**Kick-off: station patrol robot**

We guard railway stations for their operators and can't staff every round. We'll build our own wheeled patrol robot. It drives timed rounds through the halls, sends video to the control room, shows and speaks notices, and lets passengers call for help. We need 60 a year. It is a middle-priced product: cost counts, but a robot that fails in public costs more.

**Targets**
- Patrol for 8 hours at an average of 280 W from a 48 V supply. Recharge unattended within 12 hours at our contactless docks (300 W pad, centred 230 mm above the floor).
- Reach 1.3 m/s. Climb 1 in 12 ramps and cross floor strips 15 mm high.
- Turn round between walls 4.5 m apart without reversing.
- Staff must be able to push it, switched off, into a station lift (door 0.9 m, car 1.1 x 1.4 m). At most 200 kg and 1.8 m high.
- Zoomed video from at least 1.35 m up, all round, from the floor 5 m away to galleries 75 degrees above level.
- Help calls from either side, 0.8 to 1.1 m up.
- Carry our two satellite antennas (138 mm across, 5/8-11 thread) at least 0.55 m apart, and four radio rods (M16).
- Stop before it touches anyone, stop if touched, and offer an emergency stop on either side.
- Halls of 5 to 30 °C with mopped floors; IP 42.
- Battery and fuses reached on site, with no hoist and the body left on.

**Making it**
Our workshop machines, cuts, folds, welds, prints and assembles. Regular suppliers offer moulding in plastic and rubber, castings of all kinds, forgings, extrusions, composites, thermoforming, springs, gears, circuit boards and coatings.

---

## What the station asks of the chassis

I design for 150 kg, so 368 N a wheel.

- **Ramp, 1 in 12:** 150 × 9.81 × (0.083 + 0.02 rolling) = 152 N.
- **Strip, 15 mm:** a 370 mm tyre needs a push of √(2 × 185 × 15 − 15²) / 170 = 0.43 of its load. Half the robot's weight makes that 316 N. This is the worst drive case.
- **Energy:** 280 W × 8 h = 2,240 Wh.
- **Lift:** the door limits the width, the car the length.

## Four choices that set the layout

| Question | Taken | Rejected | Why |
|---|---|---|---|
| Steering | Steered front axle, four 370 mm tyres | Two driven wheels and 200 mm castors | A castor needs 0.62 of its load at the strip. The price is a turning circle, and 4.5 m leaves room for one |
| Drive | A motor on each rear upright | One motor, differential, half-shafts | No shaft joints; costs 3.1 kg of unsprung mass a wheel |
| Skin | Folded, welded aluminium | Moulded shell | A body-sized mould would serve 60 a year and need changing with every new opening |
| Watching | One zoom camera that pans and tilts | Ring of fixed cameras | Fixed cameras see all round but can't zoom |

The heavy battery lies low across the frame, between two side doors. Above the lower covers a 38 mm gap runs round the robot. Two 270 degree safety scanners look out of it from opposite corners. The electronics stand on a floor over the gap, under a shell that lifts off. A plinth on the roof carries the camera head and an antenna wing.

## Frame and wheels

Four 4.76 mm bulkheads carry the suspension and are tied by square tubes, 25.4 x 2. If all 150 kg hung midway between the axles, the moment would be 1,471 N × 0.608 m / 4 = 224 N m. The two lower rails alone have 2 × 1,355 mm³, which gives 83 MPa against a yield of 235. That is at rest: shocks, and fatigue at the welds, have to be worked out.

Each wheel has two equal wishbones and a damper, with 20 mm of bump and 15 of droop. The spring is 14 mm shorter than free at ride height: 14 × 25 N/mm = 350 N. A threaded nut trims it.

Two 6205 bearings, 15 mm apart, locate each wheel. A tyre that slides sideways, 0.7 × 368 = 258 N, puts 258 × 185 / 15 = 3.2 kN on each, and the wheel's load adds up to 0.6 kN. They bear 7.8 kN at rest. The gearbox shaft floats in the spindle on its key, so it carries torque only.

## Torque needed and given

| Axis | Needed | Rated |
|---|---|---|
| Each rear wheel | Strip: 316 × 0.185 / 2 = 29 N m | 40 N m, limited by the 40:1 gearbox |
| Steering | Standing, wheels not rolling: 2 × 368 × 0.7 × 0.054 = 28 N m straight ahead; about 37 at full lock, where the inner wheel's lever is short, which takes the peak torque | 30 N m, 60 peak |
| Pan | 3.5 kg as a disc of 78 mm radius, to 100°/s in 0.2 s: 0.09 N m | 0.55 N m |
| Tilt | 2 kg, 2 mm off the axis: 0.04 N m | 0.28 N m |
| Wiper | 1 N of drag at 50 mm: 0.05 N m | 0.12 N m |

The motors' 3,000 rpm through 40:1 gives 75 rpm, or 1.45 m/s.

## Stopping for people

The field ahead reaches 1.5 m at top speed. The robot needs 0.1 × 1.45 + 1.45² / (2 × 1.1) + 0.35 = 1.45 m on a wet, level floor. Depth sensors at both ends watch for low objects and drops. Pressure-sensitive bumper edges and two stop buttons cut torque and contactors, and apply the brakes. The buttons sit on the shell beside the call buttons, 966 mm up; on the side panels, at 390 mm, an adult would have to stoop.

## A camera that must shed its heat

The ball is cast aluminium because it is the heat sink. Camera and lamps give 12 W. The skin passes 0.63 W/K and the camera's plate 1.1 W/K: 12 / 0.63 + 8 / 1.1 = 26 K. In a 30 °C hall the camera reaches 56 °C, and it bears 60. But the 0.63 W/K counts all 0.088 m² of skin, and the fork covers its sides and underside: the free part needs its own sum. A steel plate behind the camera balances the ball.

## Pieces, materials and processes at 60 a year

| Family | Material | Process | What that asks of the shape |
|---|---|---|---|
| Bulkheads, rails, tray | Steel S235 | Laser, saw, fold, weld | Pivots reamed in line after welding |
| Bumper plates and bars | Steel S355, 6.35 and 7.94 mm | Laser, roll, weld | One radius at both ends |
| Wishbones, uprights, carriers, knuckles | 6061-T6 | Milled | Inner corners of at least 8 mm radius for the cutter |
| Wheel spindles | Steel C45 | Turned, broached | Keyway open at the end |
| Rims | A356 | Sand-cast, turned | Draft on spokes and barrel; bead seats machined |
| Covers, shell, plinth, wing | 5052-H32, mostly 1.9 mm | Laser, fold or roll, weld, paint | Flat facets, 2 mm bends, corner reliefs |
| Fork, head base, chin, pod boxes | PA12 | Powder printing | Posts and channels built in, no tool |
| Ball halves | A356, 2.5 mm | Investment casting | Ribs run toward the joint, so the wax leaves its die |
| Pan housing and spindle | 6061-T6 | Turned | Bearing seats from bar |
| Trunnions | Stainless 303 | Turned, knurled | Knurl pressed into the ball |

Bought in: tyres, dampers, motors, gearboxes, bearings, battery, scanners, cameras, screen, antennas, locks and electrics.

## Cables

One 56 x 150 mm opening passes all cables between chassis and shell. Motor leads hang free from it, because the motors move with the wheels. A slip ring feeds the head, so panning has no end. The ball's cable passes through its hollow idle trunnion. There are no hoses.

## Building and servicing it

Weld the frame, hang the suspension, then fit battery and deck. Covers, side panels, bumpers and wheels follow. The electronics rack is built on its floor and bolted on. The finished shell, with its head, is lowered over it and screwed down through the flank openings.

In service, the rear hatch opens on the fuses, main switch and a key switch that frees the brakes. The 150 mm wide battery slides out through a 156 mm doorway, by its handles.

## Check against the brief

| Target | Verdict |
|---|---|
| 8 h at 280 W, 48 V | Met on paper with a new pack: 88 % of 16 × 3.2 V × 50 Ah = 2,560 Wh; draw to be tested. Only 12 % is left for ageing and for halls at 5 °C; the pack's maker must state both losses |
| Recharge in 12 h | Met on paper: 44 Ah / 4.7 A = 9.4 h; pad centre at 232 mm. The bumper keeps the coil about 30 mm off a flat pad: whether 5 A crosses that is to be confirmed |
| 1.3 m/s | Met: 1.45 |
| Ramp and strip | Torque met; a standing start at the strip needs a dry floor; on a wet one it must back off for a run-up. The depth sensors stop for anything over 70 mm high, and in their 1.5 m field a ramp rises 125: **missed** at speed. So the computer slows to 0.2 m/s before each ramp on its map, where field and overhang make (450 + 311) / 12 = 63 mm; ramp and run-up to be tested |
| Turn in 4.5 m | Met for size: about 3.9 m over the bumpers; the scanners' fields must follow the curve, which takes 3.9 + 2 × 0.25 = 4.4 m, as even the shortest straight one would sweep about 4.8; to be tested |
| Lift | Met for size: 1,230 x 841 mm, 29 mm a side in the door; pushing force to be tested. **Missed** with the main switch off: the brakes need 24 V to open, so the key switch frees them only while it is on. A fused 24 V converter ahead of the main switch must feed them through the key, which while turned must keep the drive contactors open. The fuse block has no outlet left for it, so its feed has to be worked out |
| 200 kg, 1.8 m | To be weighed: a tally of pieces points to 165 kg, at which steering on the spot takes 31 N m straight ahead, just over the actuator's rating; how long it may give that must be asked of its supplier. Height met: 1.68 m with the camera tilting up |
| View | Met: 1.57 m up, and 92 degrees up. The neck lifts the line of sight to the floor 5 m behind over the satellite antennas: 1,575 × (1 − 0.43 / 5) = 1,440 mm, and they reach 1,419. It passes the four rods, which reach 1,466, at 1,575 × (1 − 0.17 / 5) = 1,521. With a neck 60 mm shorter each antenna would hide about 20 degrees of that floor, and the rods would stand in the picture |
| Help calls | Met: 966 mm, both sides |
| Antennas | Met: 656 mm apart, four rods |
| Stops for people | To be tested ahead and behind. **Missed** along the sides: the pressure-sensitive edges end at the bumpers, so a touch between them stops nothing. The sides need edges too |
| 30 °C | Not shown in the ball until its free skin is reckoned; to be tested for the electronics in the shell, with the fans meshed |
| IP 42 | To be tested on the shell's top and sides; **missed** below, where shell and chassis are open. The floor's openings, and the slits between its front and rear edges and the shell, must be sealed, or meshed below 1 mm at the fans, and chassis units must hold IP 42 themselves |
| Service on site | Met, but the battery weighs 25 kg; each station gets a trolley 130 mm high, level with the battery's tray, to slide it onto |
| Video and notices | Fitted: 5G router, 15.6 inch screen, 15 W loudspeaker; to be tested in a hall |
| Middle price | Not costed |

Weak spots:

- On a wet 1 in 12 ramp gravity takes most of the braking, so speed there is held to 0.2 m/s. A tilt switch on the safety relay enforces that. It acts on 3.5 degrees, where the ramp has 4.8, but only once they have lasted 2 s: braking takes 1.45 / 1.1 = 1.3 s and is ignored. Starts are held to 0.5 m/s², which it reads as 2.9 degrees. It reads pitch alone, because a bend of 3 m radius at top speed gives 1.45² / 3 = 0.7 m/s² sideways, or 4.1 degrees, for over 2 s. Speeding up downhill leaves it only 4.8 − 2.9 = 1.9 degrees, so the relay keeps the limit for 3 s after the switch lets go. For the first 2 s on a ramp the computer alone holds the speed, and for up to 1.25 / 0.5 = 2.5 s more if the robot runs down onto it while speeding up. Should the computer fail then, stopping from top speed takes 1.45² / (2 × (1.1 − 0.82)) = 3.8 m, far beyond the field. This stays open: the relay needs a tilt reading freed of the robot's own braking and speeding up, to act at once.
- The bumper edge gives 15 mm. That stops a creeping robot, not a fast one; the scanners must do that.
- The fields are 0.25 m wider than the bumper on each side, so the robot can't drive itself through a lift door at patrol speed.
- **Missed**: steering has no brake and goes slack in an emergency stop. It needs a spring-applied one, freed by the key switch. Its height under the cables and its share of the 280 W have to be worked out.

## Loose steering, open floor

The model that follows doesn't have the steering brake, the brake supply ahead of the main switch, the sealing to IP 42, the side edges or the corrected tilt reading yet. These five hold up its release.

design.py (build123d, millimetres) builds the pieces and their assembly, and ends with product, the parts list, where each made piece names the folder of its shop programs. Its other words: bodies: what moves as one, the first standing still; joins: how the copies of a body hold; joints: a tree, each at 0 in the pose drawn; stops: copies that meet at the end of a range; loops: pins that close a linkage; couples: gears, screws, belts and cables; rolls: how it runs on the floor; springs: their two ends; cables: drawn only; order: each copy with the way it comes from, and how far; show: about six seconds of the product at work; along: threaded on before the wire is fixed; bends: pressed aside as the other moves; yearly: how many are made in a year; spec: the ratings, loads, sizes and flows of such a product; drives: what moves each axis; tools: tool points with their payload. Part 1 of 7:

FILE: design.py
"""Station patrol robot. +x is forward, +y is left, the floor is z = 0."""
import functools
from math import acos, asin, atan, atan2, cos, degrees, pi, radians, sin, sqrt, tan

from build123d import *

SHEET, PLATE, THICK, HEAVY, STOUT = 1.9, 3.04, 4.76, 6.35, 7.94  # stock gauges
WALL, LEAD_IN = 3, 0.5  # printed shells; the chamfer at the mouth of a fit

# ---- Wheels
AXLE_X, HUB_Z, HUB_FACE_Y = 304, 185, 334
TYRE_D, TYRE_IN, TYRE_OUT, TYRE_BLOCKS, TYRE_GRIP = 370, -68, 32, 60, 1  # in and out are taken from the hub's face
RIM_D, RIM_FACE_D, RIM_IN, RIM_OUT, RIM_WALL, RIM_DRAFT = 252, 240, -58, 28, 5, 1
BEAD_D, BEADS, WELL_D, WELL, WELL_RAMP = 227.8, (-53, 17), 210, (-28, -8), 7  # a 9 x 2.75 inch drop-centre rim
BEAD_SEAT, BEAD_TAPER, HUMP, BED_R, FLANGE_R, TYRE_BEAD = 14, 5, 0.5, 3, (3.5, 1), 12  # tapered seats with humps; the flanges' radii toward the tyre and away from it
VALVE_D, VALVE_SPOT_D, VALVE_SPOT, VALVE_WALL = 11.5, 20, 0.6, 3.5  # a snap-in valve's hole, machined at both ends; such valves take walls to 4
VALVE_STEM, VALVE_ARM, VALVE_GROOVE = 23, 34, 4  # the angled valve points out between two spokes
RIM_PAD, RIM_PAD_D, RIM_BOSS_D, SPOKE_FACE, CAST_DRAFT = 10, 128, 62, 26, 1.2
SPOKE_EDGE, SPOKE_CROTCH = [(26, 8), (72, 14), (116, 54)], [(54, 0), (92, 16), (122, 46)]  # the two arcs of half a forked spoke
WHEEL_PCD, WHEEL_PILOT_D, WHEEL_TURN = 100, 40, 45
CAP_D, CAP_H, CAP_GROOVES, CAP_GROOVE, CAP_GROOVE_D = 56, 16, (6.5, 10.5), 1.5, 50

# ---- Suspension and steering
PIVOT_IN_Y, PIVOT_OUT_Y, PIVOT_Z, PIN_D = 85, 220, 65, 12
BUSH_D, BUSH_L, BUSH_FLANGE_D, BUSH_FLANGE = 14, 12, 20, 1
PLAY, FORK_PLAY, FRAME_PLAY = 0.2, 0.1, 0.1  # a side: between machined faces, in a wishbone's fork, and at a bulkhead once it is shimmed
BULKHEAD_X, SHIM_D, SHIM_T = 60, 18, 1  # DIN 988 shims, picked in steps of 0.1 to suit the welded and coated frame
PIVOT_X = BULKHEAD_X - THICK - SHIM_T - FRAME_PLAY  # half the width of what swings between two bulkheads
BONE_T, BONE_END, BONE_ARM, BONE_IN_X, BONE_OUT_X, BONE_WEB = 25.4, 13, 17, PIVOT_X - BUSH_FLANGE, 50, (118, 162)
BLOCK_X, BLOCK_Z, BLOCK_OUT_Y, EAR_R = 32, 36, 315, 15  # uprights, carriers and knuckles
SEAT_D, SEAT_L, THROAT_D, FLANGE_PCD = 52, 30, 40, 70
UPRIGHT_IN_Y, KNUCKLE_IN_Y, SPINE_Y, KINGPIN_Y, KINGPIN_L = 272, 246, 224, 262, 20
THRUST_RING, KINGPIN_GAP = 1.2, 1  # under a kingpin's shoulder, and between its head and the carrier
SPINDLE_D, SPINDLE_END_Y, SPINDLE_FLANGE_D, SPINDLE_FLANGE, SPINDLE_BORE_L, SHAFT_D, KEY_W = 25, 280, 124, 10, 30, 14, 5
DAMPER_L, DAMPER_LEAN, DAMPER_D, DAMPER_EYE_W, BUMP, DROOP = 150, 32, 28, 16, 20, 15
SPRING_D, SPRING_WIRE, SPRING_COILS, SPRING_FREE, SPRING_FROM, SPRING_TO = 43, 5.5, 7, 96, 46, 128
SPRING_NUT_D, SPRING_NUT_H, FORK_SLOT, BUFFER_D, BUFFER_L = 46, 8, (34, 13), 26, 12
DAMPER_SPACER_D, DAMPER_SPACER_BORE, TOP_EYE_D, SPIGOT_L = 18, 12.1, 15, 7.5
ARM_L, ARM_IN, ARM_R, ARM_KNEE, ARM_SCREWS = 105, 45, 12, 62, [(16, 42), (-16, 42)]
CRANK_Y, CRANK_PCD, ROD_BALL_W, ROD_END_L, STEER = 16, 30, 16, 36, 24
CRANK_SHOULDER = 2  # the crank's head narrows this far past its ball bolts, so that the rod ends clear it at full lock and bump
SHELF_Z, SHELF_Y, ACTUATOR_D, ACTUATOR_H, ACTUATOR_OUT_D = 234, 66, 84, 82, 44
CLIP_D, CLIP_GROOVE, KEYWAY_R, TIE_ROD_D, PISTON_Z, TOOL_R = 23.9, 1.5, 9.3, 12.7, 62, 8.5
MOTOR_W, MOTOR_PILOT_D, GEARBOX_L, MOTOR_L, GEAR_RATIO = 60, 50, 92, 135, 40
GEARBOX_COLLAR = 7  # stays 1 short of the spindle: the greased, keyed shaft floats in it, and the wheel bearings alone locate the wheel
PLANET_CARRIER = (44, -24, -60)  # its diameter and its two faces, by which the gearbox holds its own output shaft
MOTOR_SOCKETS = {"motor": (0, 13), "encoder": (-12, -10), "brake": (12, -10)}

# ---- Frame
TUBE, TUBE_WALL, RAIL_Z = 25.4, 2, 103
LOW_RAIL_Y, LOW_RAIL_X, TOP_RAIL_Y, TOP_RAIL_X = 45, 560, 125, 500
BULKHEAD_LOW_Y, BULKHEAD_TOP_Y = 104, 165
TRAY_X, TRAY_Y, TRAY_H, BATTERY, BATTERY_EAR = 80, 344, 30, (150, 500, 215), 28
DECK_X, DECK_Y, DECK_CORNER = 515, 285, 50
DECK_BOLT_X, BUMPER_BOLT_X, END_BOLT_X, END_SHELF = (160, 460), (465, 545), (405, 520), (385, 140)
BRACE_FOOT_X, BRACE_HEAD_Z = (90, 110), (403, 440)
TRUNK_AT, TRUNK = (-195, 0), (56, 150)
SOCKET_H, RIVET_NUT_D, HANDLE, HANDLE_Z = 8, 9, (140, 42, 10), 110

# ---- Bumpers
BUMPER_X, BUMPER_Y, BUMPER_R, BUMPER_SWEEP, BUMPER_D, BUMPER_H = 615, 290, 146, 60, 30, 36
BUMPER_WEB, BUMPER_TIP, BUMPER_TONGUE = 45, 16, (450, 62)
EDGE_RAIL, EDGE_RAIL_WALL, EDGE_RAIL_MOUTH, EDGE_BARB = (35, 8), 2, 22, 2.5  # the safety edge's foot clips into a C-rail
EDGE_SWEEP, EDGE_CAP_TIP, EDGE_CAP_LIP = 52, 8, 1  # the end caps cover the rest of the bar's sweep
EDGE_SCREW_Y, EDGE_SCREW_ANGLES, EDGE_CAP_NUT = (55, 165, 275), (22, 46), 10

# ---- Lower covers
LEDGE_Z, LEDGE_Y, LEDGE_IN, COVER_Y, SHOULDER_Z, SKIRT_Z = 449, 300, 215, 350, 418, 126
LEDGE_X, SHOULDER_X, CHEEK, HEEL_Z = 483, 473, (504, 339), 152
NOSE = ((543, 272, LEDGE_Z), (566, 256, 318), (574, 141))  # top and crease corners, and the foot's x and z
TAIL = ((535, 254, LEDGE_Z), (568, 223, 318), (566, 122))
TAIL_NOTCH = (300, 6)
ARCH_Y, ARCH_R, ARCH_Z, ARCH_LEAN, ARCH_GAP, ARCH_LINER = 379, 192, 200, (7, 9, 9, 9, 7, 0), 0.7, 16
ARCH_ROOT = [(509, SKIRT_Z), (509, 307), (399, 411), (213, 411), (99, 285), (99, SKIRT_Z)]
SEAM_TOP_X, SEAM_FOOT, SEAM_GAP = 207, (93, 291), 0.5
DOORWAY_X, DOORWAY_Z, DOORWAY_R, DOOR_X, DOOR_Z, DOOR_R, SEAL_W, SEAL_T, DOOR_GAP = 78, 398, 15, 85, 405, 22, 11, 6, 4
DOOR_HOOK, DOOR_TAB, DOOR_TAB_Y, DOOR_PIN, DOOR_PIN_PLAY, SEAL_WALL, SEAL_PRESS = (100, 14), (60, 8), 322, (6, 10), 0.8, 1, 0.3
DOOR_LOCK, SIDE_SCREW = (50, 344), (167, 402)
PLATE_SIZE, PLATE_Z, PLATE_SCREW, PLATE_SCREW_D = (396, 124), 386, (101, 51), 18
LAMP_Y, LAMP_Z, LAMP, LAMP_BODY, LAMP_SCREW = 187, 223, (112, 90), (70, 62), (46, 17)
BEZEL_SCREWS = [(x, y) for x in (-32, 32) for y in (-25, 0, 25)]
FLAP_Z, FLAP, FLAP_CROWN, FLAP_SCREW = 232, (140, 142), (82, 98, 16), (62, 21)
BAR_Z, BAR = 396, (410, 32, 14)

# ---- Body shell
SHELL_Z, FACE_Y, FLANK_Y, BAND_Y, BEND_R, WELD_GAP, SLIT = 487, 235, 301, 255, 2, 0.08, 0.2
PROFILE = [(533, SHELL_Z), (533, 552), (236, 1067), (208, 1096), (-125, 1153), (-188, 1123), (-533, 547), (-533, SHELL_Z)]
CHAMFERS, CORNER_H, FOOT_W = (70, 74, 65, 86, 71), 18, 38  # how far the flank stands back from each face
PANEL, PANEL_R = ((243, 595), (178, 926)), 62
PANEL_SCREWS = [(110, 908), (190, 763), (146, 616)]
FRAME_OUT, FRAME_IN, PANEL_GAP = 10, 34, 0.8
PANEL_SEAL, PANEL_SEAL_T, PANEL_STANDOFF = (5, 11), 4.5, (7.1, 5)  # the seal's edges from the panel's; it is squeezed by a third when the panel meets its standoffs
HATCH_Z, HATCH, HATCH_R, HATCH_GAP = 850, (360, 423), 45, 1.5
HATCH_LAND, HATCH_SEAL_W, HATCH_SEAL_T, HATCH_STACK = 30, 11, PLATE + SEAL_PRESS, 2 * SHEET + PLATE
HATCH_WEEP = (8, 3.5)  # a notch in the lower edge drains the gutter round the hatch to the outside
HINGE_V, HINGE_LEAF, HINGE_L, HINGE_R = (107, -94), 20, 30, 5.5
LOCK_U, LOCK_V, LOCK_D, LOCK_FLATS, PULL_AT, PULL = 131, (105, -98), 19, 16, (114, 8), (18, 74)
CAM_L, CAM_W, CAM_TIP, CAM_RAMP = 44, 26, 12, (10, 2.5)
SCREEN_Z, SCREEN, SCREEN_GLASS, SCREEN_BODY = 812, (274, 434), (210, 360), (250, 410, 40)
SCREEN_SEAL_T, SCREEN_GAP, SCREEN_WINDOW, SCREEN_SCREWS = 3, 2, (200, 360), [(x, y) for x in (-112, 112) for y in (-170, 0, 170)]
SONAR_X, SONAR_Z, FRONT_SONAR, SONAR_D = (262, -287), 596, (180, 653), 26
CALL_Z, STOP_X, STROBE_Z, STROBE, MARKER, MARKER_AT, REAR_MARKER_Z = 966, 90, 549, (88, 64, 9), (74, 30, 9), (336, 572), 575
STROBE_BEZEL, MARKER_BEZEL, BEZEL_FLOOR, BEZEL_H, MARKER_STRIP = (1.5, 5), (2.5, 12), 1.5, 5, (62, 9)  # a lamp's rubber bezel, by its rim and its corners, seals the holes behind it
REAR_CAMERA_Z, CAMERA_D, CAMERA_L, HOOD_OUT = (1080, 589), 20, 22, 12
CHIN = [(541, 90), (572, 27)]
CHIN_TOP, CHIN_RIDGE, CHIN_R, DOME_D = 541, (36, 578), 3, 62
CHIN_HOLE_D, CHIN_CABLE_D = 16, 3
LIDAR_AT, LIDAR_D, LIDAR_H = (467, 246), 64, 32

# ---- Floor and rack
FLOOR_X, FLOOR_Y, FLOOR_CORNER, SPACER_X, SPACER_Y, SPACER_D = 522, 292, 40, (-330, 0, 330), 190, 25.4
FOOT_SCREW_X, FOOT_SCREW_Y = (-160, 0, 160), 277
POST, POST_AT, POST_L, MID_SHELF_Z = 30, (130, 150), 380, 690
FAN_X, FAN, FAN_H, FAN_PITCH, UNIT_EAR = 410, 80, 25, 71.5, (14, 2)
SERVICE_X, SERVICE, SERVICE_FOOT, SERVICE_SCREW, FUSE_W = -335, (150, 312, 150), 25, (60, 171), 20  # the service panel stands behind the hatch
RESET_AT = (-503, 150)  # the reset button looks down into the gap under the shell, where a finger reaches it from behind
DEPTH_SENSOR, DEPTH_DIP, DEPTH_BACK, DEPTH_HOLES = (40, 72, 12), 35, 8, [(-28, 26), (-28, -26)]  # at each end of that gap; it sees the ground over the cover's edge from 0.2 m off the bumper
BOND_AT, FRAME_BOND_AT, BOND_STUD, BOND_LUG, BOND_D = (-272, -66), (-105, 300), (6, 16), (12, 1.5, 24), 7  # a lug's ring, thickness and length; the 10 mm2 core
BOARD_AT, BOARD, BOARD_HOLE, STANDOFF = (240, 0), (100, 130), (45, 60), 10
BOARD_T, BOARD_USB = 1.6, (0, 24)
BOARD_PLUGS = {"supply": (-38, -34), "headlamps": (-40, -6), "tail light": (-40, 22), "front fan": (41, 20), "rear fan": (41, -20),
               "left lamps": (-20, 56), "left sensors": (18, 56), "right lamps": (-20, -56), "right sensors": (18, -56)}

# ---- Plinth and wing
PLINTH_Z, NECK_Z = 1242, 1359  # so high that the camera sees the floor 5 m behind over the antennas
PLINTH = [(194, 144), (141, 185), (-60, 185), (-100, 147)]
NECK = [(175, 52), (98, 124), (-10, 124), (-68, 69)]  # its back stays 10 clear of the wing
LID_WAY, LID_SEAL_T, LID_GAP = (84, 76), 1.5, 1
NECK_SCREW_AT = (80, 1250)
GRILLE_AT, GRILLE_RINGS, GRILLE_STEP, LID_AT, LID, LID_SCREW = (-71, 1175), 6, 7.6, (67, 1172), (127, 100), (50, 35)
SPEAKER_W, SPEAKER_H, SPEAKER_CONE_D, SPEAKER_PCD = 102, 36, 95, 116  # a 4 inch frame, bedded in sealant round all of the grille's holes
EYE_Y, EYE_Z, ROD_AT, ROD_BLOCK_Z, ROD_TOP_Z, ROD_D = (-15, 17), 1272, [(-40, 153), (-70, 117)], 1261, 1466, 20
ROD_BLOCK = [(-11, 124), (-11, 175), (-58, 175), (-96, 139), (-92, 94), (-43, 94)]
ROD_RING, DISC_RING, RING_GROOVE = (16, 2), (120, 3), (1.3, 0.75)  # O-rings under the antennas and the rod blocks; a groove's width and depth in cords
LEG, LEG_X, LEG_KNEE = 38.1, -139, 23
WING_Z, WING_TOP_Z, WING_X, WING_BLEND_R = 1316, 1388, (-78, -148), 100
POD_AT, POD_D, POD_JOIN_ANGLES, DISC_D, DISC_H, POD_BOX = (-188, 328), 154, (-15, -122), 138, 31, (76, 76, 40)
ROOF_WAY, PLINTH_SCREW = (240, 170), (160, 70)

# ---- Camera head; heights are taken from its foot
PAN_X, BASE_D, BASE_TOP_D, BASE_H, BASE_SCREW_R = 41, 190, 158, 84, 88
BASE_GAP, BASE_SLOT, BASE_SLOT_Z, BASE_SLOT_ANGLE = 2, (28, 5), 14, 191  # the gasket under the foot, and the recess behind
BASE_SEAL_T, BASE_STOP_D, NECK_WAY_D = 3, 9, 146  # a stop round each screw leaves the gasket squeezed by a third
FORK_D, FORK_FLOOR, TILT_Z, BALL_D, BALL_Y, BALL_SPLIT, BALL_GAP = 156, (89, 97), 214, 170, 63, 15, 1.5
ARM_W, ARM_Y, ARM_COVER_R, ARM_FOOT_Z, LUG_X, LUG_Z = 92, (64, 68), 84, 94, 30, (118, 150, 182)
SCOOP_Z, SCOOP_D, SCOOP_SLOPE = 116, 112, 15  # the dip in the fork's collar, ahead and behind
WINDOW_D, WINDOW_X, IR_Y, IR, IR_X, BALL_SCREW, WIPER_Z, WIPER_X, WIPER_L = 54, 78, 46, (22, 54), 52, (47, 42), 48, 88, 84
BALL_POCKETS, BALL_POCKET_X = [(0, -58), (32, 40)], -52
BLADE_AT, BLADE, BLADE_PIN, BLADE_PIN_PITCH = -50, (56, 4.5, 3.4), (2.5, 16), 30  # the wiper blade's carrier and its two cross pins
# The ball is the heat sink of what it holds: 0.088 m2 of painted aluminium shed 0.63 W/K, and the zoom plate and its pillars pass 1.1 W/K.
# The camera runs 20 K over the hall on 8 W by day, and 26 K with the lamps' 4 W of heat as well; it bears 60 C
BALL_WALL, BALL_LAND, BALL_BOSS_D, BALL_SCREW_GRIP, BALL_THREAD, ZOOM_PILLAR_D, TRUNNION_RIB = 2.5, 5, (8, 11), 6, 12, 12, 18  # screw bosses in the back and in the front
WINDOW_LEDGE, WIPER_BOSS_D, IR_SCREWS, IR_T = 4, 20, [(0, 18), (0, -18)], 5
BROW, BROW_SINK, BROW_HOLE_Z = [(10, 31), (55, 72)], (-3.5, 0, 2), 37  # the V over the window is sunk to a sphere that lies this far off the ball's
HUB_H, HUB_D, HORSESHOE, COLLAR_SLOT_Z, BASE_RIB = 22, (54, 32), (8.5, 5, 2.5), 112, (17, 11, 2.5)  # the horseshoe's radius, width and depth; a rib's width, channel and height
PAN_BEARING_Z, PAN_PLATE_Z, PAN_MOTOR_X, PAN_PCD, PAN_FLANGE, TILT_MOTOR_Z = 62, 37, -50.3, 56, 3, 111
PAN_MOTOR_L, TILT_MOTOR_L, MOTOR_SHAFT, SHAFT_FLAT, BELT_SLOT = 44, 53, 20, 2, 2  # with their encoders; slots tension the belts
PAN_WHEEL_D, TILT_WHEEL_D, BELT_W, BELT_T = 50.9, 38.2, 6, 1  # GT2, 80 and 60 teeth
PAN_PINION, TILT_PINION, TILT_HUB = (12.7, 16, 8), (10.2, 13, 6), (22, 6)  # GT2, 20 and 16 teeth: pitch circle, and the hub's diameter and length
MOTOR_POST_Y, RING_POST_Y, COUPLING, TILT_POCKET, SET_SCREW_HOLE = 34, 46, (13, 44, 70), (50, 31, 8), (3.2, 2)
TILT_RANGE, TILT_PIN, TILT_PIN_R, TILT_PIN_ANGLE, TILT_SLOT_W = (-22, 92), (4, 8), 28, 145, 4.6  # a dowel in the ball meets the ends of a slot in the idle arm
PAN_HOME_R, TILT_HOME, MAGNET, HOME_SENSOR_L, TILT_PLUG_Z = 58, (-14, -42), (6, 3), 9, 138
GASKET_T, GASKET_GROOVE, BALL_GASKET, ARM_GASKET, O_RING = 1.5, 1, (1.5, 3.5), (1.8, 3.8), (5, 1.5)  # a gasket's edges are taken from the outside
TRUNNION_Y, TRUNNION_L, TRUNNION_KNURL_D, TRUNNION_BORE, WIPER_SERVO_X = 53, 31.5, 10, 6, 55
TILT_SEAT_D, TILT_FLANGE = 21.03, (23, 1.1)  # a 53/64 reamer leaves room to bond a flanged F6801
ZOOM, ZOOM_BACK, ZOOM_SCREW, ZOOM_PLATE_H = (100, 50, 58), -30, (36, 18), 62
CAMERA_BOARD, CAMERA_BOARD_HOLE, CAMERA_BOARD_LIFT = (60, 42), (26.5, 17), 6

# ---- Standard fasteners, by thread
PITCH = {2.5: 0.45, 3: 0.5, 4: 0.7, 5: 0.8, 6: 1, 8: 1.25, 10: 1.5}
CAP_HEAD = {2.5: 4.5, 3: 5.5, 4: 7, 5: 8.5, 6: 10, 8: 13}  # across
BUTTON_HEAD = {3: (5.7, 1.65), 4: (7.6, 2.2), 5: (9.5, 2.75), 6: (10.5, 3.3)}  # across, high
SOCKET = {2.5: 2, 3: 2.5, 4: 3, 5: 4, 6: 5, 8: 6, 10: 8}
CLINCH = {3: (4.2, 6.3, 1.5), 4: (5.4, 7.9, 2), 5: (6.4, 8.7, 2), 6: (8.7, 11, 4)}  # shank, body, height
STUD_FLANGE = 0.8  # of a weld stud


# ---- Places. A seat is a point on a face, with z pointing out of that face.
UP, DOWN, AHEAD, BACK, LEFT, RIGHT = (0, 0, 1), (0, 0, -1), (1, 0, 0), (-1, 0, 0), (0, 1, 0), (0, -1, 0)
SIDES, HERE, FLIP, HALF_TURN, IN_SHELL = (1, -1), Location(), Rot(180, 0, 0), Rot(0, 0, 180), (0, 0, SCREEN_Z)


def seat(point, out, across=None):
    return Location(Plane(Vector(point), x_dir=across, z_dir=out))


def spots(place, points):
    return [place * Pos(*p) for p in points]


def each(places, seats):
    return [p * s for p in places for s in seats]


def sunk(seats, depth):
    return [s * Pos(0, 0, -depth) for s in seats]


def behind(seats, depth):
    """The same seats on the far face of a wall."""
    return [s * Pos(0, 0, -depth) * FLIP for s in seats]


def four(x, y):
    return [(x, y), (-x, y), (-x, -y), (x, -y)]


def two(x, y=0):
    return [(x, y), (-x, -y)]


def circle_of(pcd, count=4, start=45):
    return [(pcd / 2 * cos(radians(start + k * 360 / count)), pcd / 2 * sin(radians(start + k * 360 / count))) for k in range(count)]


def both_ways(half):
    """A closed outline from its half on +y."""
    return half + [(x, -y) for x, y in reversed(half) if y]


def octagon(x, y, corner):
    return both_ways([(x, y - corner), (x - corner, y), (corner - x, y), (-x, y - corner)])


def xy(seats):
    return [(s.position.X, s.position.Y) for s in seats]


def level(z):
    return Pos(0, 0, z)


def side_view(y):
    """Drawn in x and z; its depth runs toward -y."""
    return seat((0, y, 0), RIGHT, AHEAD)


def end_view(x):
    """Drawn in y and z; its depth runs toward +x."""
    return seat((x, 0, 0), AHEAD, LEFT)


def on_slope(low, high, z):
    """The seat at height z in the middle of a front or rear face; x runs across, y up the slope."""
    a, b = Vector(low[0], 0, low[-1]), Vector(high[0], 0, high[-1])
    across = Vector(0, 1 if a.X > 0 else -1, 0)
    return seat(a + (b - a) * ((z - a.Z) / (b.Z - a.Z)), across.cross(b - a), across)


def on_side(x, y, z):
    return seat((x, y, z), LEFT if y > 0 else RIGHT, BACK if y > 0 else AHEAD)


def out_of(place):
    return Plane(place).z_dir


def shifted(points, steps):
    """A convex outline with each edge moved inward by its step; the corners run anticlockwise."""
    inward = [(Vector(b) - Vector(a)).normalized().rotate(Axis.Z, 90) for a, b in zip(points, points[1:] + points[:1])]
    steps, corners = steps if isinstance(steps, (list, tuple)) else [steps] * len(points), []
    for k, p in enumerate(points):
        m, n, s, t = inward[k - 1], inward[k], steps[k - 1], steps[k]
        turn = m.X * n.Y - m.Y * n.X
        corners.append((p[0] + (s * n.Y - t * m.Y) / turn, p[1] + (t * m.X - s * n.X) / turn))
    return corners


def crossing(a, radius_a, b, radius_b):
    """Where two circles cross, to the left of the line from a to b."""
    span = (b - a).length
    return a + (b - a).rotate(Axis.Z, degrees(acos((radius_a ** 2 + span ** 2 - radius_b ** 2) / (2 * radius_a * span)))) * (radius_a / span)


def bearing_of(start, end):
    return degrees(atan2(end.Y - start.Y, end.X - start.X))


def shell_facets(side):
    """The flat faces of the body shell on one side, and those of its saddle, each by its corners."""
    edge = shifted(PROFILE[1:-1], [*CHAMFERS, 0])
    low = [Vector(a[0] + (b[0] - a[0]) * (SHELL_Z + CORNER_H - a[1]) / (b[1] - a[1]), side * FLANK_Y, SHELL_Z + CORNER_H) for a, b in ((edge[0], edge[1]), (edge[-1], edge[-2]))]
    flank = [low[0], *(Vector(x, side * FLANK_Y, z) for x, z in edge[1:-1]), low[1]]
    ridge = [Vector(x, side * (BAND_Y if z == SHELL_Z else FACE_Y), z) for x, z in PROFILE]
    feet = []
    for knee, toe, top in ((ridge[1], ridge[0], low[0]), (ridge[-2], ridge[-1], low[1])):
        n = (toe - knee).cross(top - knee)
        feet.append(Vector(top.X + CORNER_H * n.Z / n.X, top.Y, SHELL_Z))
    over = lambda p: Vector(p.X, -p.Y, p.Z)
    return {"flank": [feet[0], *flank, feet[1]],
            "foot": [*feet, feet[1] + (2 * FOOT_W, -side * FOOT_W, 0), feet[0] + (-2 * FOOT_W, -side * FOOT_W, 0)],
            "front corner": [ridge[0], ridge[1], flank[0], feet[0]], "rear corner": [ridge[-1], ridge[-2], flank[-1], feet[1]],
            **{f"chamfer {k}": [ridge[k + 1], ridge[k + 2], flank[k + 1], flank[k]] for k in range(5)},
            **{f"face {k}": [ridge[k], ridge[k + 1], over(ridge[k + 1]), over(ridge[k])] for k in range(7)}}


def area_vector(corners):
    return sum((a.cross(b) for a, b in zip(corners, corners[1:] + corners[:1])), Vector())


def facet_plane(corners, inside):
    normal = area_vector(corners).normalized()
    return Plane(corners[0], z_dir=normal if normal.dot(corners[0] - inside) > 0 else -normal)


def rear_marker_seat(side):
    corners = shell_facets(side)["chamfer 4"]
    low, high, normal = (corners[1] + corners[2]) / 2, (corners[0] + corners[3]) / 2, facet_plane(corners, IN_SHELL).z_dir
    return seat(low + (high - low) * ((REAR_MARKER_Z - low.Z) / (high.Z - low.Z)), normal, Vector(UP).cross(normal))


# Frame
RAIL_TOP, DECK_TOP = RAIL_Z + TUBE, LEDGE_Z - SHEET
DECK_Z, FLOOR_Z, BUMPER_Z = DECK_TOP - THICK, SHELL_Z - PLATE, RAIL_Z - HEAVY
ENDS = [HERE, HALF_TURN]  # front and rear, or left and right
DECK_BOLTS = [Pos(*p, DECK_TOP) for x in DECK_BOLT_X for p in four(x, TOP_RAIL_Y)]
END_BOLTS = [Pos(x, s * LOW_RAIL_Y, RAIL_TOP + THICK) for x in END_BOLT_X for s in SIDES]
BUMPER_BOLTS = [Pos(x, s * LOW_RAIL_Y, BUMPER_Z) * FLIP for x in BUMPER_BOLT_X for s in SIDES]
BATTERY_BOLTS = spots(level(RAIL_TOP + SHEET + 3), four(BATTERY[0] / 3, (BATTERY[1] + BATTERY_EAR) / 2))
SPACERS = [Pos(x, s * SPACER_Y, DECK_TOP) for x in SPACER_X for s in SIDES]
EDGE_Z, BAR_R = BUMPER_Z + BUMPER_H / 2, BUMPER_R - BUMPER_D - EDGE_RAIL[1]
BUMPER_BENDS = [Pos(BUMPER_X - BUMPER_R, s * BUMPER_Y, EDGE_Z) * turn for s, turn in zip(SIDES, (HERE, FLIP))]
on_bar, on_bend = (lambda y: seat((BUMPER_X - BUMPER_R + BAR_R, y, EDGE_Z), AHEAD)), (lambda angle: Rot(0, 0, angle) * end_view(BAR_R))
EDGE_LEAD, CAP_SCREW = on_bar(0) * level(EDGE_RAIL[1]), on_bend((EDGE_SWEEP + BUMPER_SWEEP) / 2)
RAIL_SCREWS = [on_bar(s * y) for y in EDGE_SCREW_Y for s in SIDES] + each(BUMPER_BENDS, [on_bend(angle) for angle in EDGE_SCREW_ANGLES])
CAP_SCREWS = each(BUMPER_BENDS, [CAP_SCREW])
BATTERY_PLUGS, BATTERY_CAN = ([on_side(s * x, BATTERY[1] / 2, BATTERY[2] - drop) for s in SIDES] for x, drop in ((30, 45), (11, 14)))

# Corners: front left, front right, rear left, rear right. Each lies on the axle's middle, with y pointing out.
CORNERS = [Pos(e * AXLE_X, 0, HUB_Z) * turn for e in SIDES for turn in ENDS]
FRONTS, REARS = CORNERS[:2], CORNERS[2:]
along_axle = lambda y: seat((0, y, 0), LEFT, BACK)
pivot = lambda x, y, z: seat((x, y, z), AHEAD if x > 0 else BACK, LEFT)
BONES = [Pos(0, 0, s * PIVOT_Z) for s in (-1, 1)]
DAMPER = Pos(0, PIVOT_OUT_Y, PIVOT_Z) * Rot(DAMPER_LEAN, 0, 0)
DAMPER_TOP = (DAMPER * level(DAMPER_L)).position
FRAME_PIVOTS = [(PIVOT_IN_Y, -PIVOT_Z), (PIVOT_IN_Y, PIVOT_Z), (DAMPER_TOP.Y, DAMPER_TOP.Z)]
BULKHEAD_HOLES = [(s * y, HUB_Z + z) for y, z in FRAME_PIVOTS for s in SIDES]
BONE_L, DAMPER_SPACER_L = PIVOT_OUT_Y - PIVOT_IN_Y, PIVOT_X - DAMPER_EYE_W / 2
SWING = [degrees(asin(z / BONE_L)) for z in (-DROOP, BUMP)]
DAMPER_STROKE = [(DAMPER_TOP - Vector(0, PIVOT_IN_Y + BONE_L * cos(radians(a)), PIVOT_Z + BONE_L * sin(radians(a)))).length - DAMPER_L for a in SWING[::-1]]
OUTER_PIVOTS = [(PIVOT_OUT_Y, -PIVOT_Z), (PIVOT_OUT_Y, PIVOT_Z)]
WHEEL = along_axle(HUB_FACE_Y)
WHEEL_BOLTS = spots(WHEEL * level(RIM_PAD), circle_of(WHEEL_PCD, start=WHEEL_TURN + 45))
VALVE = seat((0, WELL_D / 2 - VALVE_SPOT, sum(WELL) / 2), LEFT, UP)  # in the rim, between two spokes
VALVE_BAND_R = WELL_D / 2 - VALVE_SPOT - VALVE_WALL
RETAINER_SCREWS = spots(along_axle(BLOCK_OUT_Y + PLATE), circle_of(FLANGE_PCD))
GEARBOX = along_axle(UPRIGHT_IN_Y)
INPUT_SCREW = seat((SHAFT_D / 2 + 6, 0, 12 - GEARBOX_L), AHEAD)
MOTOR_SCREWS = behind(spots(GEARBOX, circle_of(FLANGE_PCD)), GEARBOX_L + 8)
ARM_Z, ARM_TOP = HUB_Z + BLOCK_Z, BLOCK_Z + THICK
KINGPINS = [Pos(0, KINGPIN_Y, ARM_TOP + THRUST_RING + KINGPIN_L), Pos(0, KINGPIN_Y, -BLOCK_Z - THRUST_RING - KINGPIN_L) * FLIP]
STEERING_ARMS = [Pos(AXLE_X, KINGPIN_Y, ARM_Z), Pos(AXLE_X, -KINGPIN_Y, ARM_Z + THICK) * FLIP]
ARM_BOLTS = spots(Pos(0, KINGPIN_Y, ARM_TOP), ARM_SCREWS)
CRANK = Pos(AXLE_X, 0, ARM_Z)
ROD_BALLS = [Pos(AXLE_X - ARM_L, s * y, ARM_Z - ROD_BALL_W / 2) for s in SIDES for y in (CRANK_Y, KINGPIN_Y - ARM_IN)]
ROD_ENDS = [ball * turn for ball, turn in zip(ROD_BALLS, (HERE, HALF_TURN, HALF_TURN, HERE))]
TIE_ROD_L = KINGPIN_Y - ARM_IN - CRANK_Y - 2 * ROD_END_L  # between the rod ends
ACTUATOR, ACTUATOR_FOOT = Pos(AXLE_X, 0, SHELF_Z + THICK), ARM_Z - SHELF_Z

# Lower covers; those of the rear are drawn facing forward and turned round
FENDER_SCREWS, END_SCREWS, SIDE_LEDGE_SCREWS = [(245, 235), (400, 235)], [(502, 150), (502, -150)], [(130, 235), (-130, 235)]
COVER_SCREWS = spots(level(LEDGE_Z), END_SCREWS + [(x, s * y) for s in SIDES for x, y in FENDER_SCREWS])
LEDGE_SCREWS = each(ENDS, COVER_SCREWS) + each(ENDS, spots(level(LEDGE_Z), SIDE_LEDGE_SCREWS))
SIDE_SCREWS = [on_side(s * SIDE_SCREW[0], COVER_Y, SIDE_SCREW[1]) for s in SIDES]
DOOR_Y = COVER_Y + DOOR_GAP + SHEET
DOOR_LOCKS = [on_side(s * DOOR_LOCK[0], DOOR_Y, DOOR_LOCK[1]) * turn for s, turn in zip(SIDES, ENDS[::-1])]
DOOR_PIN_IN = DOORWAY_R - (DOORWAY_R - DOOR_PIN[0] / 2 - DOOR_PIN_PLAY) / sqrt(2)
DOOR_PINS = behind([on_side(s * (DOORWAY_X - DOOR_PIN_IN), DOOR_Y, DOORWAY_Z - DOOR_PIN_IN) for s in SIDES], SHEET)  # in the doorway's top corners
NUMBER_PLATE, FLAP_SEAT = on_slope(NOSE[1], NOSE[0], PLATE_Z), on_slope(NOSE[2], NOSE[1], FLAP_Z)
HEADLAMPS = spots(on_slope(NOSE[2], NOSE[1], LAMP_Z), two(LAMP_Y))
PLATE_SCREWS, FLAP_SCREWS = spots(NUMBER_PLATE, four(*PLATE_SCREW)), spots(FLAP_SEAT, four(*FLAP_SCREW))
HEADLAMP_SCREWS = each(HEADLAMPS, spots(HERE, four(*LAMP_SCREW)))
ARCH_FACE = [(x, HEEL_Z if k == 0 else z) for k, (x, z) in enumerate(shifted(ARCH_ROOT, ARCH_LEAN))]
BAR_SEAT, BAR_SCREWS = on_slope(TAIL[1], TAIL[0], BAR_Z), two(150)

# Body shell
on_front, on_rear = (lambda z: on_slope(PROFILE[1], PROFILE[2], z)), (lambda z: on_slope(PROFILE[6], PROFILE[5], z))
ROOF = on_slope(PROFILE[3], PROFILE[4], 1125)
SCREEN_SEAT, HATCH_SEAT = on_front(SCREEN_Z), on_rear(HATCH_Z)
FLANKS = [on_side(0, s * FLANK_Y, 0) for s in SIDES]
PANEL_OUTLINE = [PANEL[0], PANEL[1], (-PANEL[1][0], PANEL[1][1]), (-PANEL[0][0], PANEL[0][1])]
PANEL_HOLES = [(s * x, z) for x, z in PANEL_SCREWS for s in SIDES]
HINGES = [Pos(-HATCH[0] / 2 - HATCH_GAP / 2, v) for v in HINGE_V]
HINGE_HOLES = [(-12, -8), (-12, 8)]  # of the fixed leaf; the moving leaf has them the other way
LOCKS = [Pos(LOCK_U, v) for v in LOCK_V]
PANEL_SEATS = sunk(FLANKS, HATCH_STACK - PANEL_STANDOFF[1])
SONARS = [on_side(x, s * FLANK_Y, SONAR_Z) for s in SIDES for x in SONAR_X] + spots(on_front(FRONT_SONAR[1]), two(FRONT_SONAR[0]))
CALL_BUTTONS, STOPS = ([on_side(x, s * FLANK_Y, CALL_Z) for s in SIDES] for x in (0, STOP_X))
STROBES = [on_side(e * (STROBE[0] + 1) / 2, s * FLANK_Y, STROBE_Z) for e in SIDES for s in SIDES]  # blue ahead, red behind
MARKERS = [on_side(MARKER_AT[0], s * FLANK_Y, MARKER_AT[1]) for s in SIDES] + [rear_marker_seat(s) for s in SIDES]
LAMP_HOLES = two(24)
HOODS = [seat(on_rear(z).position + (-HOOD_OUT, 0, 0), BACK, RIGHT) for z in REAR_CAMERA_Z]
CHIN_SEAT = seat((PROFILE[0][0], 0, (SHELL_Z + CHIN_TOP) / 2 + 4), AHEAD, LEFT)
CHIN_SCREWS, CHIN_RIDGE_X = spots(CHIN_SEAT, two(52)), on_front(CHIN_RIDGE[1]).position.X
DOME = on_slope((CHIN[1][0], CHIN_TOP), (CHIN_RIDGE_X, CHIN_RIDGE[1]), (CHIN_TOP + CHIN_RIDGE[1]) / 2)
PLINTH_SCREWS = spots(ROOF, four(*PLINTH_SCREW))
FOOT_SCREWS = [Pos(x, s * FOOT_SCREW_Y, SHELL_Z + SHEET) for s in SIDES for x in FOOT_SCREW_X]

# Floor and rack
LIDARS = [turn * Pos(*LIDAR_AT, FLOOR_Z) for turn in ENDS]
FANS = [turn * Pos(FAN_X, 0, SHELL_Z) for turn in ENDS]
POSTS = spots(level(SHELL_Z), four(*POST_AT))
TOP_SHELF_Z = SHELL_Z + POST_L + PLATE
SHELF_SCREWS = [on_side(x, s * (POST_AT[1] - POST / 2 - PLATE), MID_SHELF_Z + 20) * FLIP for s in SIDES for x in (POST_AT[0], -POST_AT[0])]
BOARD_SEAT = Pos(*BOARD_AT, FLOOR_Z + STANDOFF)
BOARD_SCREWS = spots(BOARD_SEAT * level(BOARD_T), four(*BOARD_HOLE))
LIDAR_SCREWS = each(LIDARS, spots(level(PLATE), two(22)))
FAN_SCREWS = each(FANS, spots(level(FAN_H), four(FAN_PITCH / 2, FAN_PITCH / 2)))
SERVICE_SEAT = Pos(SERVICE_X, 0, SHELL_Z)
SERVICE_TOP, SERVICE_SCREWS = SERVICE_SEAT * level(SERVICE[2]), spots(SERVICE_SEAT * level(PLATE), four(*SERVICE_SCREW))
PUSH_SWITCH, CHARGE_SOCKET = CONTROLS = spots(SERVICE_TOP, [(-52, y) for y in (50, -75)])
RESET = Pos(*RESET_AT, FLOOR_Z) * FLIP
DEPTH_SENSORS = [turn * Pos(end[0][0] - DEPTH_BACK, 0, FLOOR_Z) for turn, end in zip(ENDS, (NOSE, TAIL))]
DEPTH_SCREWS, DEPTH_LEADS = each(DEPTH_SENSORS, spots(level(PLATE), DEPTH_HOLES)), each(DEPTH_SENSORS, [Pos(DEPTH_HOLES[0][0], 0) * FLIP])
FLOOR_BOND, FRAME_BOND = Pos(*BOND_AT, SHELL_Z), seat((BULKHEAD_X - AXLE_X, *FRAME_BOND_AT), AHEAD, UP)  # both are masked from the coat
BOND_LUGS = [FLOOR_BOND * Rot(0, 0, 135), FLOOR_BOND * level(BOND_LUG[1]), FRAME_BOND * level(STUD_FLANGE)]  # from the minus bar, and at both ends of the strap to the frame
on_floor, under_panel = (lambda x, y: Pos(x, y, SHELL_Z)), (lambda x, y: SERVICE_TOP * Pos(x, y, -PLATE) * Rot(0, 0, -90) * FLIP)
PANEL_UNITS = {  # bought boxes, each on two M4 screws: seat, size and number of sockets
    "Main breaker": (under_panel(0, 57), (180, 56, 60), 9), "Drive fuses": (under_panel(0, -97), (100, 40, 60), 5),
    "Fuse block 24 V": (under_panel(51, 75), (124, 36, 35), 6), "Fuse block 12 V": (under_panel(51, -75), (124, 36, 35), 6)}
FLOOR_UNITS = {
    "Contactor": (on_floor(-264, 217), (80, 50, 65), 3), "Second contactor": (on_floor(-150, 217), (80, 50, 65), 3), "Precharge resistor": (on_floor(-52, 217), (50, 30, 16), 2),
    "Servo driver": (on_floor(-200, -220), (190, 70, 60), 10), "Safety relay": (on_floor(7.5, 0), (279, 50, 45), 18), "Tilt switch": (on_floor(120, -70), (50, 40, 25), 2),
    "Converter 24 V": (on_floor(-20, 75), (150, 90, 40), 2), "Converter 12 V": (on_floor(-20, -75), (150, 90, 40), 3)}
TOP_UNITS = {
    "Network switch": (Pos(0, -95, TOP_SHELF_Z), (250, 80, 30), 15), "Router": (Pos(-50, 100, TOP_SHELF_Z), (120, 80, 30), 6),
    "Inertial unit": (Pos(-70, 5, TOP_SHELF_Z), (80, 55, 25), 4), "Amplifier": (Pos(65, 5, TOP_SHELF_Z), (90, 60, 30), 3),
    "Head controller": (Pos(75, 100, TOP_SHELF_Z), (90, 70, 25), 5)}
UNITS = PANEL_UNITS | FLOOR_UNITS | TOP_UNITS | {"Charger": (Pos(462, 0, RAIL_TOP + THICK) * Rot(0, 0, 90), (200, 80, 55), 3), "Computer": (Pos(0, 0, MID_SHELF_Z), (240, 190, 75), 10)}
unit_holes = lambda name: two(UNITS[name][1][0] / 2 + (UNIT_EAR[0] / 2 if name in FLOOR_UNITS else -12), UNITS[name][1][1] / 2 - 12)
unit_screws = lambda *names: [s for name in names for s in spots(UNITS[name][0], unit_holes(name))]
socket_x = lambda name, k: (k - (UNITS[name][2] - 1) / 2) * (UNITS[name][1][0] - 24) / (UNITS[name][2] - 1)
FUSES = dict(zip(PANEL_UNITS, (5, 2, 5, 5)))
fuse_window = lambda name: (UNITS[name][1][0] - 48, FUSE_W)

# Plinth and wing
PLINTH_FRONT = end_view(PLINTH[0][0])
GRILLE, LID_SEAT = PLINTH_FRONT * Pos(*GRILLE_AT), PLINTH_FRONT * Pos(*LID_AT)
EYES = spots(end_view(NECK[0][0]), [(y, EYE_Z) for y in EYE_Y]) + [seat((NECK[-1][0], 0, EYE_Z - 4), BACK)]
RODS = [Pos(x, s * y, ROD_BLOCK_Z) for s in SIDES for x, y in ROD_AT]
NECK_SCREW = on_side(NECK_SCREW_AT[0], NECK[1][1], NECK_SCREW_AT[1])
LID_SCREWS, SPEAKER_STUDS = spots(LID_SEAT, four(*LID_SCREW)), behind(spots(GRILLE, circle_of(SPEAKER_PCD)), SHEET)
FRONT_FACES, REAR_FACES = (5, 6, 7, 0, 1), (2, 3, 4)
LEG_FEET = [Vector((PLINTH[2][0] + PLINTH[3][0]) / 2, s * (PLINTH[2][1] + PLINTH[3][1]) / 2, PLINTH_Z - LEG / 2) for s in SIDES]
STUB_L, STUB_BEVEL = LEG_FEET[0].X - LEG_X - LEG_KNEE, degrees(atan((PLINTH[2][0] - PLINTH[3][0]) / (PLINTH[2][1] - PLINTH[3][1])))
LEG_CUTS = {"left stub": (STUB_L, (0, -STUB_BEVEL), (-22.5, 0)), "right stub": (STUB_L, (0, STUB_BEVEL), (-22.5, 0)),  # length, and mitre and bevel at each end
            "knee": (LEG_KNEE * sqrt(2), (22.5, 0), (-22.5, 0)), "leg": (WING_Z - LEG_FEET[0].Z - LEG_KNEE, (22.5, 0), (0, 0))}
POD_JOINS = [(POD_AT[0] + POD_D / 2 * cos(radians(a)), POD_AT[1] + POD_D / 2 * sin(radians(a))) for a in POD_JOIN_ANGLES]
WING_R = [(y ** 2 + (middle - x) ** 2) / (2 * (middle - x)) for (x, y), middle in zip(POD_JOINS, WING_X)]
WING_CENTRES, POD_CENTRE = [Vector(middle - r, 0) for middle, r in zip(WING_X, WING_R)], Vector(POD_AT)
BLEND_AT = crossing(POD_CENTRE, POD_D / 2 + WING_BLEND_R, WING_CENTRES[1], WING_R[1] - WING_BLEND_R)  # of the hollow between the wing's back and a pod
WING_ENDS, POD_END = [bearing_of(c, p) for c, p in zip(WING_CENTRES, (Vector(POD_JOINS[0]), BLEND_AT))], bearing_of(POD_CENTRE, BLEND_AT) + 360
WING_SWEEP, BAND_H = [2 * (angle - degrees(WELD_GAP / r)) for angle, r in zip(WING_ENDS, WING_R)], WING_TOP_Z - WING_Z - 2 * SHEET
BLEND_ENDS = (WING_ENDS[1], POD_END - 180 - degrees(WELD_GAP / WING_BLEND_R))
BANDS = {"front": (WING_R[0] - SHEET, WING_SWEEP[0]), "rear": (WING_R[1], WING_SWEEP[1]), "pod": (POD_D / 2 - SHEET, POD_END - POD_JOIN_ANGLES[0]),  # inner radius, sweep
         "blend": (WING_BLEND_R, BLEND_ENDS[1] - BLEND_ENDS[0])}
DISC_LEAD = Pos(0, -40, WING_TOP_Z - WING_Z)
PODS = [Pos(POD_AT[0], s * POD_AT[1], WING_Z) * turn for s, turn in zip(SIDES, ENDS)]
POD_SLOPE = ((POD_BOX[1] / 2, -16), (-2, -POD_BOX[2]))
POD_CAMERA = seat((0, (POD_SLOPE[0][0] + POD_SLOPE[1][0]) / 2, (POD_SLOPE[0][1] + POD_SLOPE[1][1]) / 2), (0, POD_SLOPE[0][1] - POD_SLOPE[1][1], POD_SLOPE[1][0] - POD_SLOPE[0][0]))
POD_SCREWS, POD_VENT = [Pos(x, -14, -6) * FLIP for x in (29, -29)], seat((0, -POD_BOX[1] / 2, -22), RIGHT)

# Camera head
HEAD = Pos(PAN_X, 0, NECK_Z + BASE_GAP)
BALL = HEAD * level(TILT_Z)
BASE_SCREWS = spots(level(14), circle_of(2 * BASE_SCREW_R))
PAN_TOP = PAN_BEARING_Z + 14
MOTOR_POSTS, RING_POSTS = [(PAN_MOTOR_X, s * MOTOR_POST_Y) for s in SIDES], two(0, RING_POST_Y)
SLIP_RING_HOLES = circle_of(31, 3, 0)
PAN_MOTOR = Pos(PAN_MOTOR_X, 0, PAN_PLATE_Z)
PAN_BELT_Z, TILT_BELT_Y = 48, 71.5
ARM_FACES = [on_side(0, s * ARM_Y[1], 0) for s in SIDES]
TILT_MOTOR = ARM_FACES[0] * Pos(0, TILT_MOTOR_Z, -TILT_POCKET[2])
PAN_SET_SCREW = seat((12.5, 0, PAN_BELT_Z - 3.5), AHEAD)  # on the spindle
TILT_SET_SCREW = seat((PIN_D / 2, 0, TILT_BELT_Y + BELT_W + 1 + TILT_HUB[1] / 2 - TRUNNION_Y), AHEAD)  # on the trunnion
PAN_SENSOR, PAN_MAGNET = Pos(PAN_HOME_R, 0, FORK_FLOOR[0] - 2), Pos(PAN_HOME_R, 0, FORK_FLOOR[0]) * FLIP
TILT_SENSOR, TILT_MAGNET = on_side(TILT_HOME[0], -ARM_Y[0], TILT_Z + TILT_HOME[1]) * FLIP, on_side(TILT_HOME[0], -BALL_Y, TILT_HOME[1])
TILT_PIN_SEAT, TILT_PIN_DEPTH = on_side(TILT_PIN_R * cos(radians(TILT_PIN_ANGLE)), -BALL_Y, TILT_PIN_R * sin(radians(TILT_PIN_ANGLE))), TILT_PIN[1] - 4.5
LUGS = [Pos(s * LUG_X, z, 7) for z in LUG_Z for s in SIDES]

TRUNNIONS = [on_side(0, s * TRUNNION_Y, 0) for s in SIDES]
BALL_SCREWS = spots(end_view(BALL_SPLIT + BALL_SCREW_GRIP), four(*BALL_SCREW))
ZOOM_PLATE, ZOOM_PLATE_HOLES = end_view(ZOOM_BACK), four(*ZOOM_SCREW) + two(15, 15)
CAMERA_BOARD_SEAT = ZOOM_PLATE * level(-HEAVY) * FLIP
WIPER = end_view(0) * Pos(0, WIPER_Z)
IR_LAMPS = spots(end_view(IR_X), two(IR_Y))
IR_LAMP_SCREWS, ZOOM_PILLARS = each(IR_LAMPS, spots(HERE, IR_SCREWS)), behind(spots(CAMERA_BOARD_SEAT, four(*ZOOM_SCREW)), 0)
LIGHT_SENSOR, BROW_HOLE, WIPER_SERVO = end_view(68) * Pos(0, -WIPER_Z), end_view(72) * Pos(0, BROW_HOLE_Z), WIPER * level(WIPER_SERVO_X)


# ---- Features. Each works on the part being built.
ADD, CUT, KEEP = Mode.ADD, Mode.SUBTRACT, Mode.INTERSECT
HANGING, STANDING = (Align.CENTER, Align.CENTER, Align.MAX), (Align.CENTER, Align.CENTER, Align.MIN)


def outline(plane, points, radius=0):
    with BuildSketch(plane) as sketch:
        Polygon(*points, align=None)
        if radius:
            fillet(sketch.vertices(), radius)
    return sketch.sketch


def pad(place, points, depth, mode=ADD, radius=0):
    """An outline on a seat, extruded out of it; a negative depth goes into it."""
    extrude(outline(Plane(place), points, radius), depth, dir=out_of(place), mode=mode)


def slab(place, size, depth, mode=ADD, radius=0):
    pad(place, four(size[0] / 2, size[1] / 2), depth, mode, radius)


def turned(points, mode=ADD, place=HERE):
    """An outline of radii and heights, revolved about a seat's z."""
    revolve(outline(Plane(place * Rot(90, 0, 0)), points), Axis(place.position, out_of(place)), mode=mode)


def boss(places, d, height, start=0, mode=ADD):
    with Locations(*[p * level(start) for p in places]):
        Cylinder(d / 2, abs(height), align=STANDING if height > 0 else HANGING, mode=mode)


def holes(places, d, depth, start=0):
    boss(places, d, -depth, start, CUT)


def lead_ins(places, d):
    with Locations(*places):
        Cone(d / 2, d / 2 + LEAD_IN, LEAD_IN, align=HANGING, mode=CUT)


def tapped(places, d, depth):
    """Blind threads, each with its drilled run-out."""
    holes(places, d, depth)
    holes(places, d - PITCH[d], depth + 2)


def dimple(place, d, depth):
    """A shallow hole with the drill's point, for the tip of a set screw."""
    turned([(0, 0), (d / 2, 0), (d / 2, -depth), (0, -depth - 0.3 * d)], CUT, place)


def double_d(places, depth, play=0, mode=ADD):
    """The section of a cam lock, whose flats keep it from turning."""
    for place in places:
        with BuildSketch(Plane(place)) as section:
            Circle((LOCK_D + play) / 2)
            Rectangle(LOCK_FLATS + play, 2 * LOCK_D, mode=KEEP)
        extrude(section.sketch, depth, dir=out_of(place), mode=mode)


def rounded_outline(points, outside, inside):
    """A milled outline: one radius on its outer corners, and the cutter's in its inner ones."""
    turns = [(Vector(b) - Vector(a)).cross(Vector(c) - Vector(b)).Z for a, b, c in zip(points[-1:] + points, points, points[1:] + points[:1])]
    way = 1 if sum(Vector(a).cross(Vector(b)).Z for a, b in zip(points, points[1:] + points[:1])) > 0 else -1
    with BuildSketch() as sketch:
        Polygon(*points[::way], align=None)
        for p, turn in zip(points, turns):
            fillet(sketch.vertices().sort_by_distance(p)[0], outside if turn * way > 0 else inside)
    return sketch.sketch


def pierce(points, d, thickness):
    """Holes through a plate that lies on z = 0."""
    holes(spots(level(thickness), points), d, thickness)


def bent(place, points, thickness, depth, radius=None):
    """A strip of sheet bent along a line of points, which is its right-hand face, and extruded out of the seat."""
    radius, inner = radius or thickness, shifted(points, thickness)[1:-1] if len(points) > 3 else shifted(points, thickness)[1:2]
    ends = [tuple(Vector(p) + (Vector(b) - Vector(a)).normalized().rotate(Axis.Z, 90) * thickness)[:2] for p, a, b in ((points[0], *points[:2]), (points[-1], *points[-2:]))]
    with BuildSketch(Plane(place)) as section:
        with BuildLine():
            FilletPolyline(*points, radius=radius + thickness)
            FilletPolyline(ends[0], *inner, ends[1], radius=radius)
            Line(points[0], ends[0])
            Line(points[-1], ends[1])
        make_face()
    extrude(section.sketch, depth, dir=out_of(place))
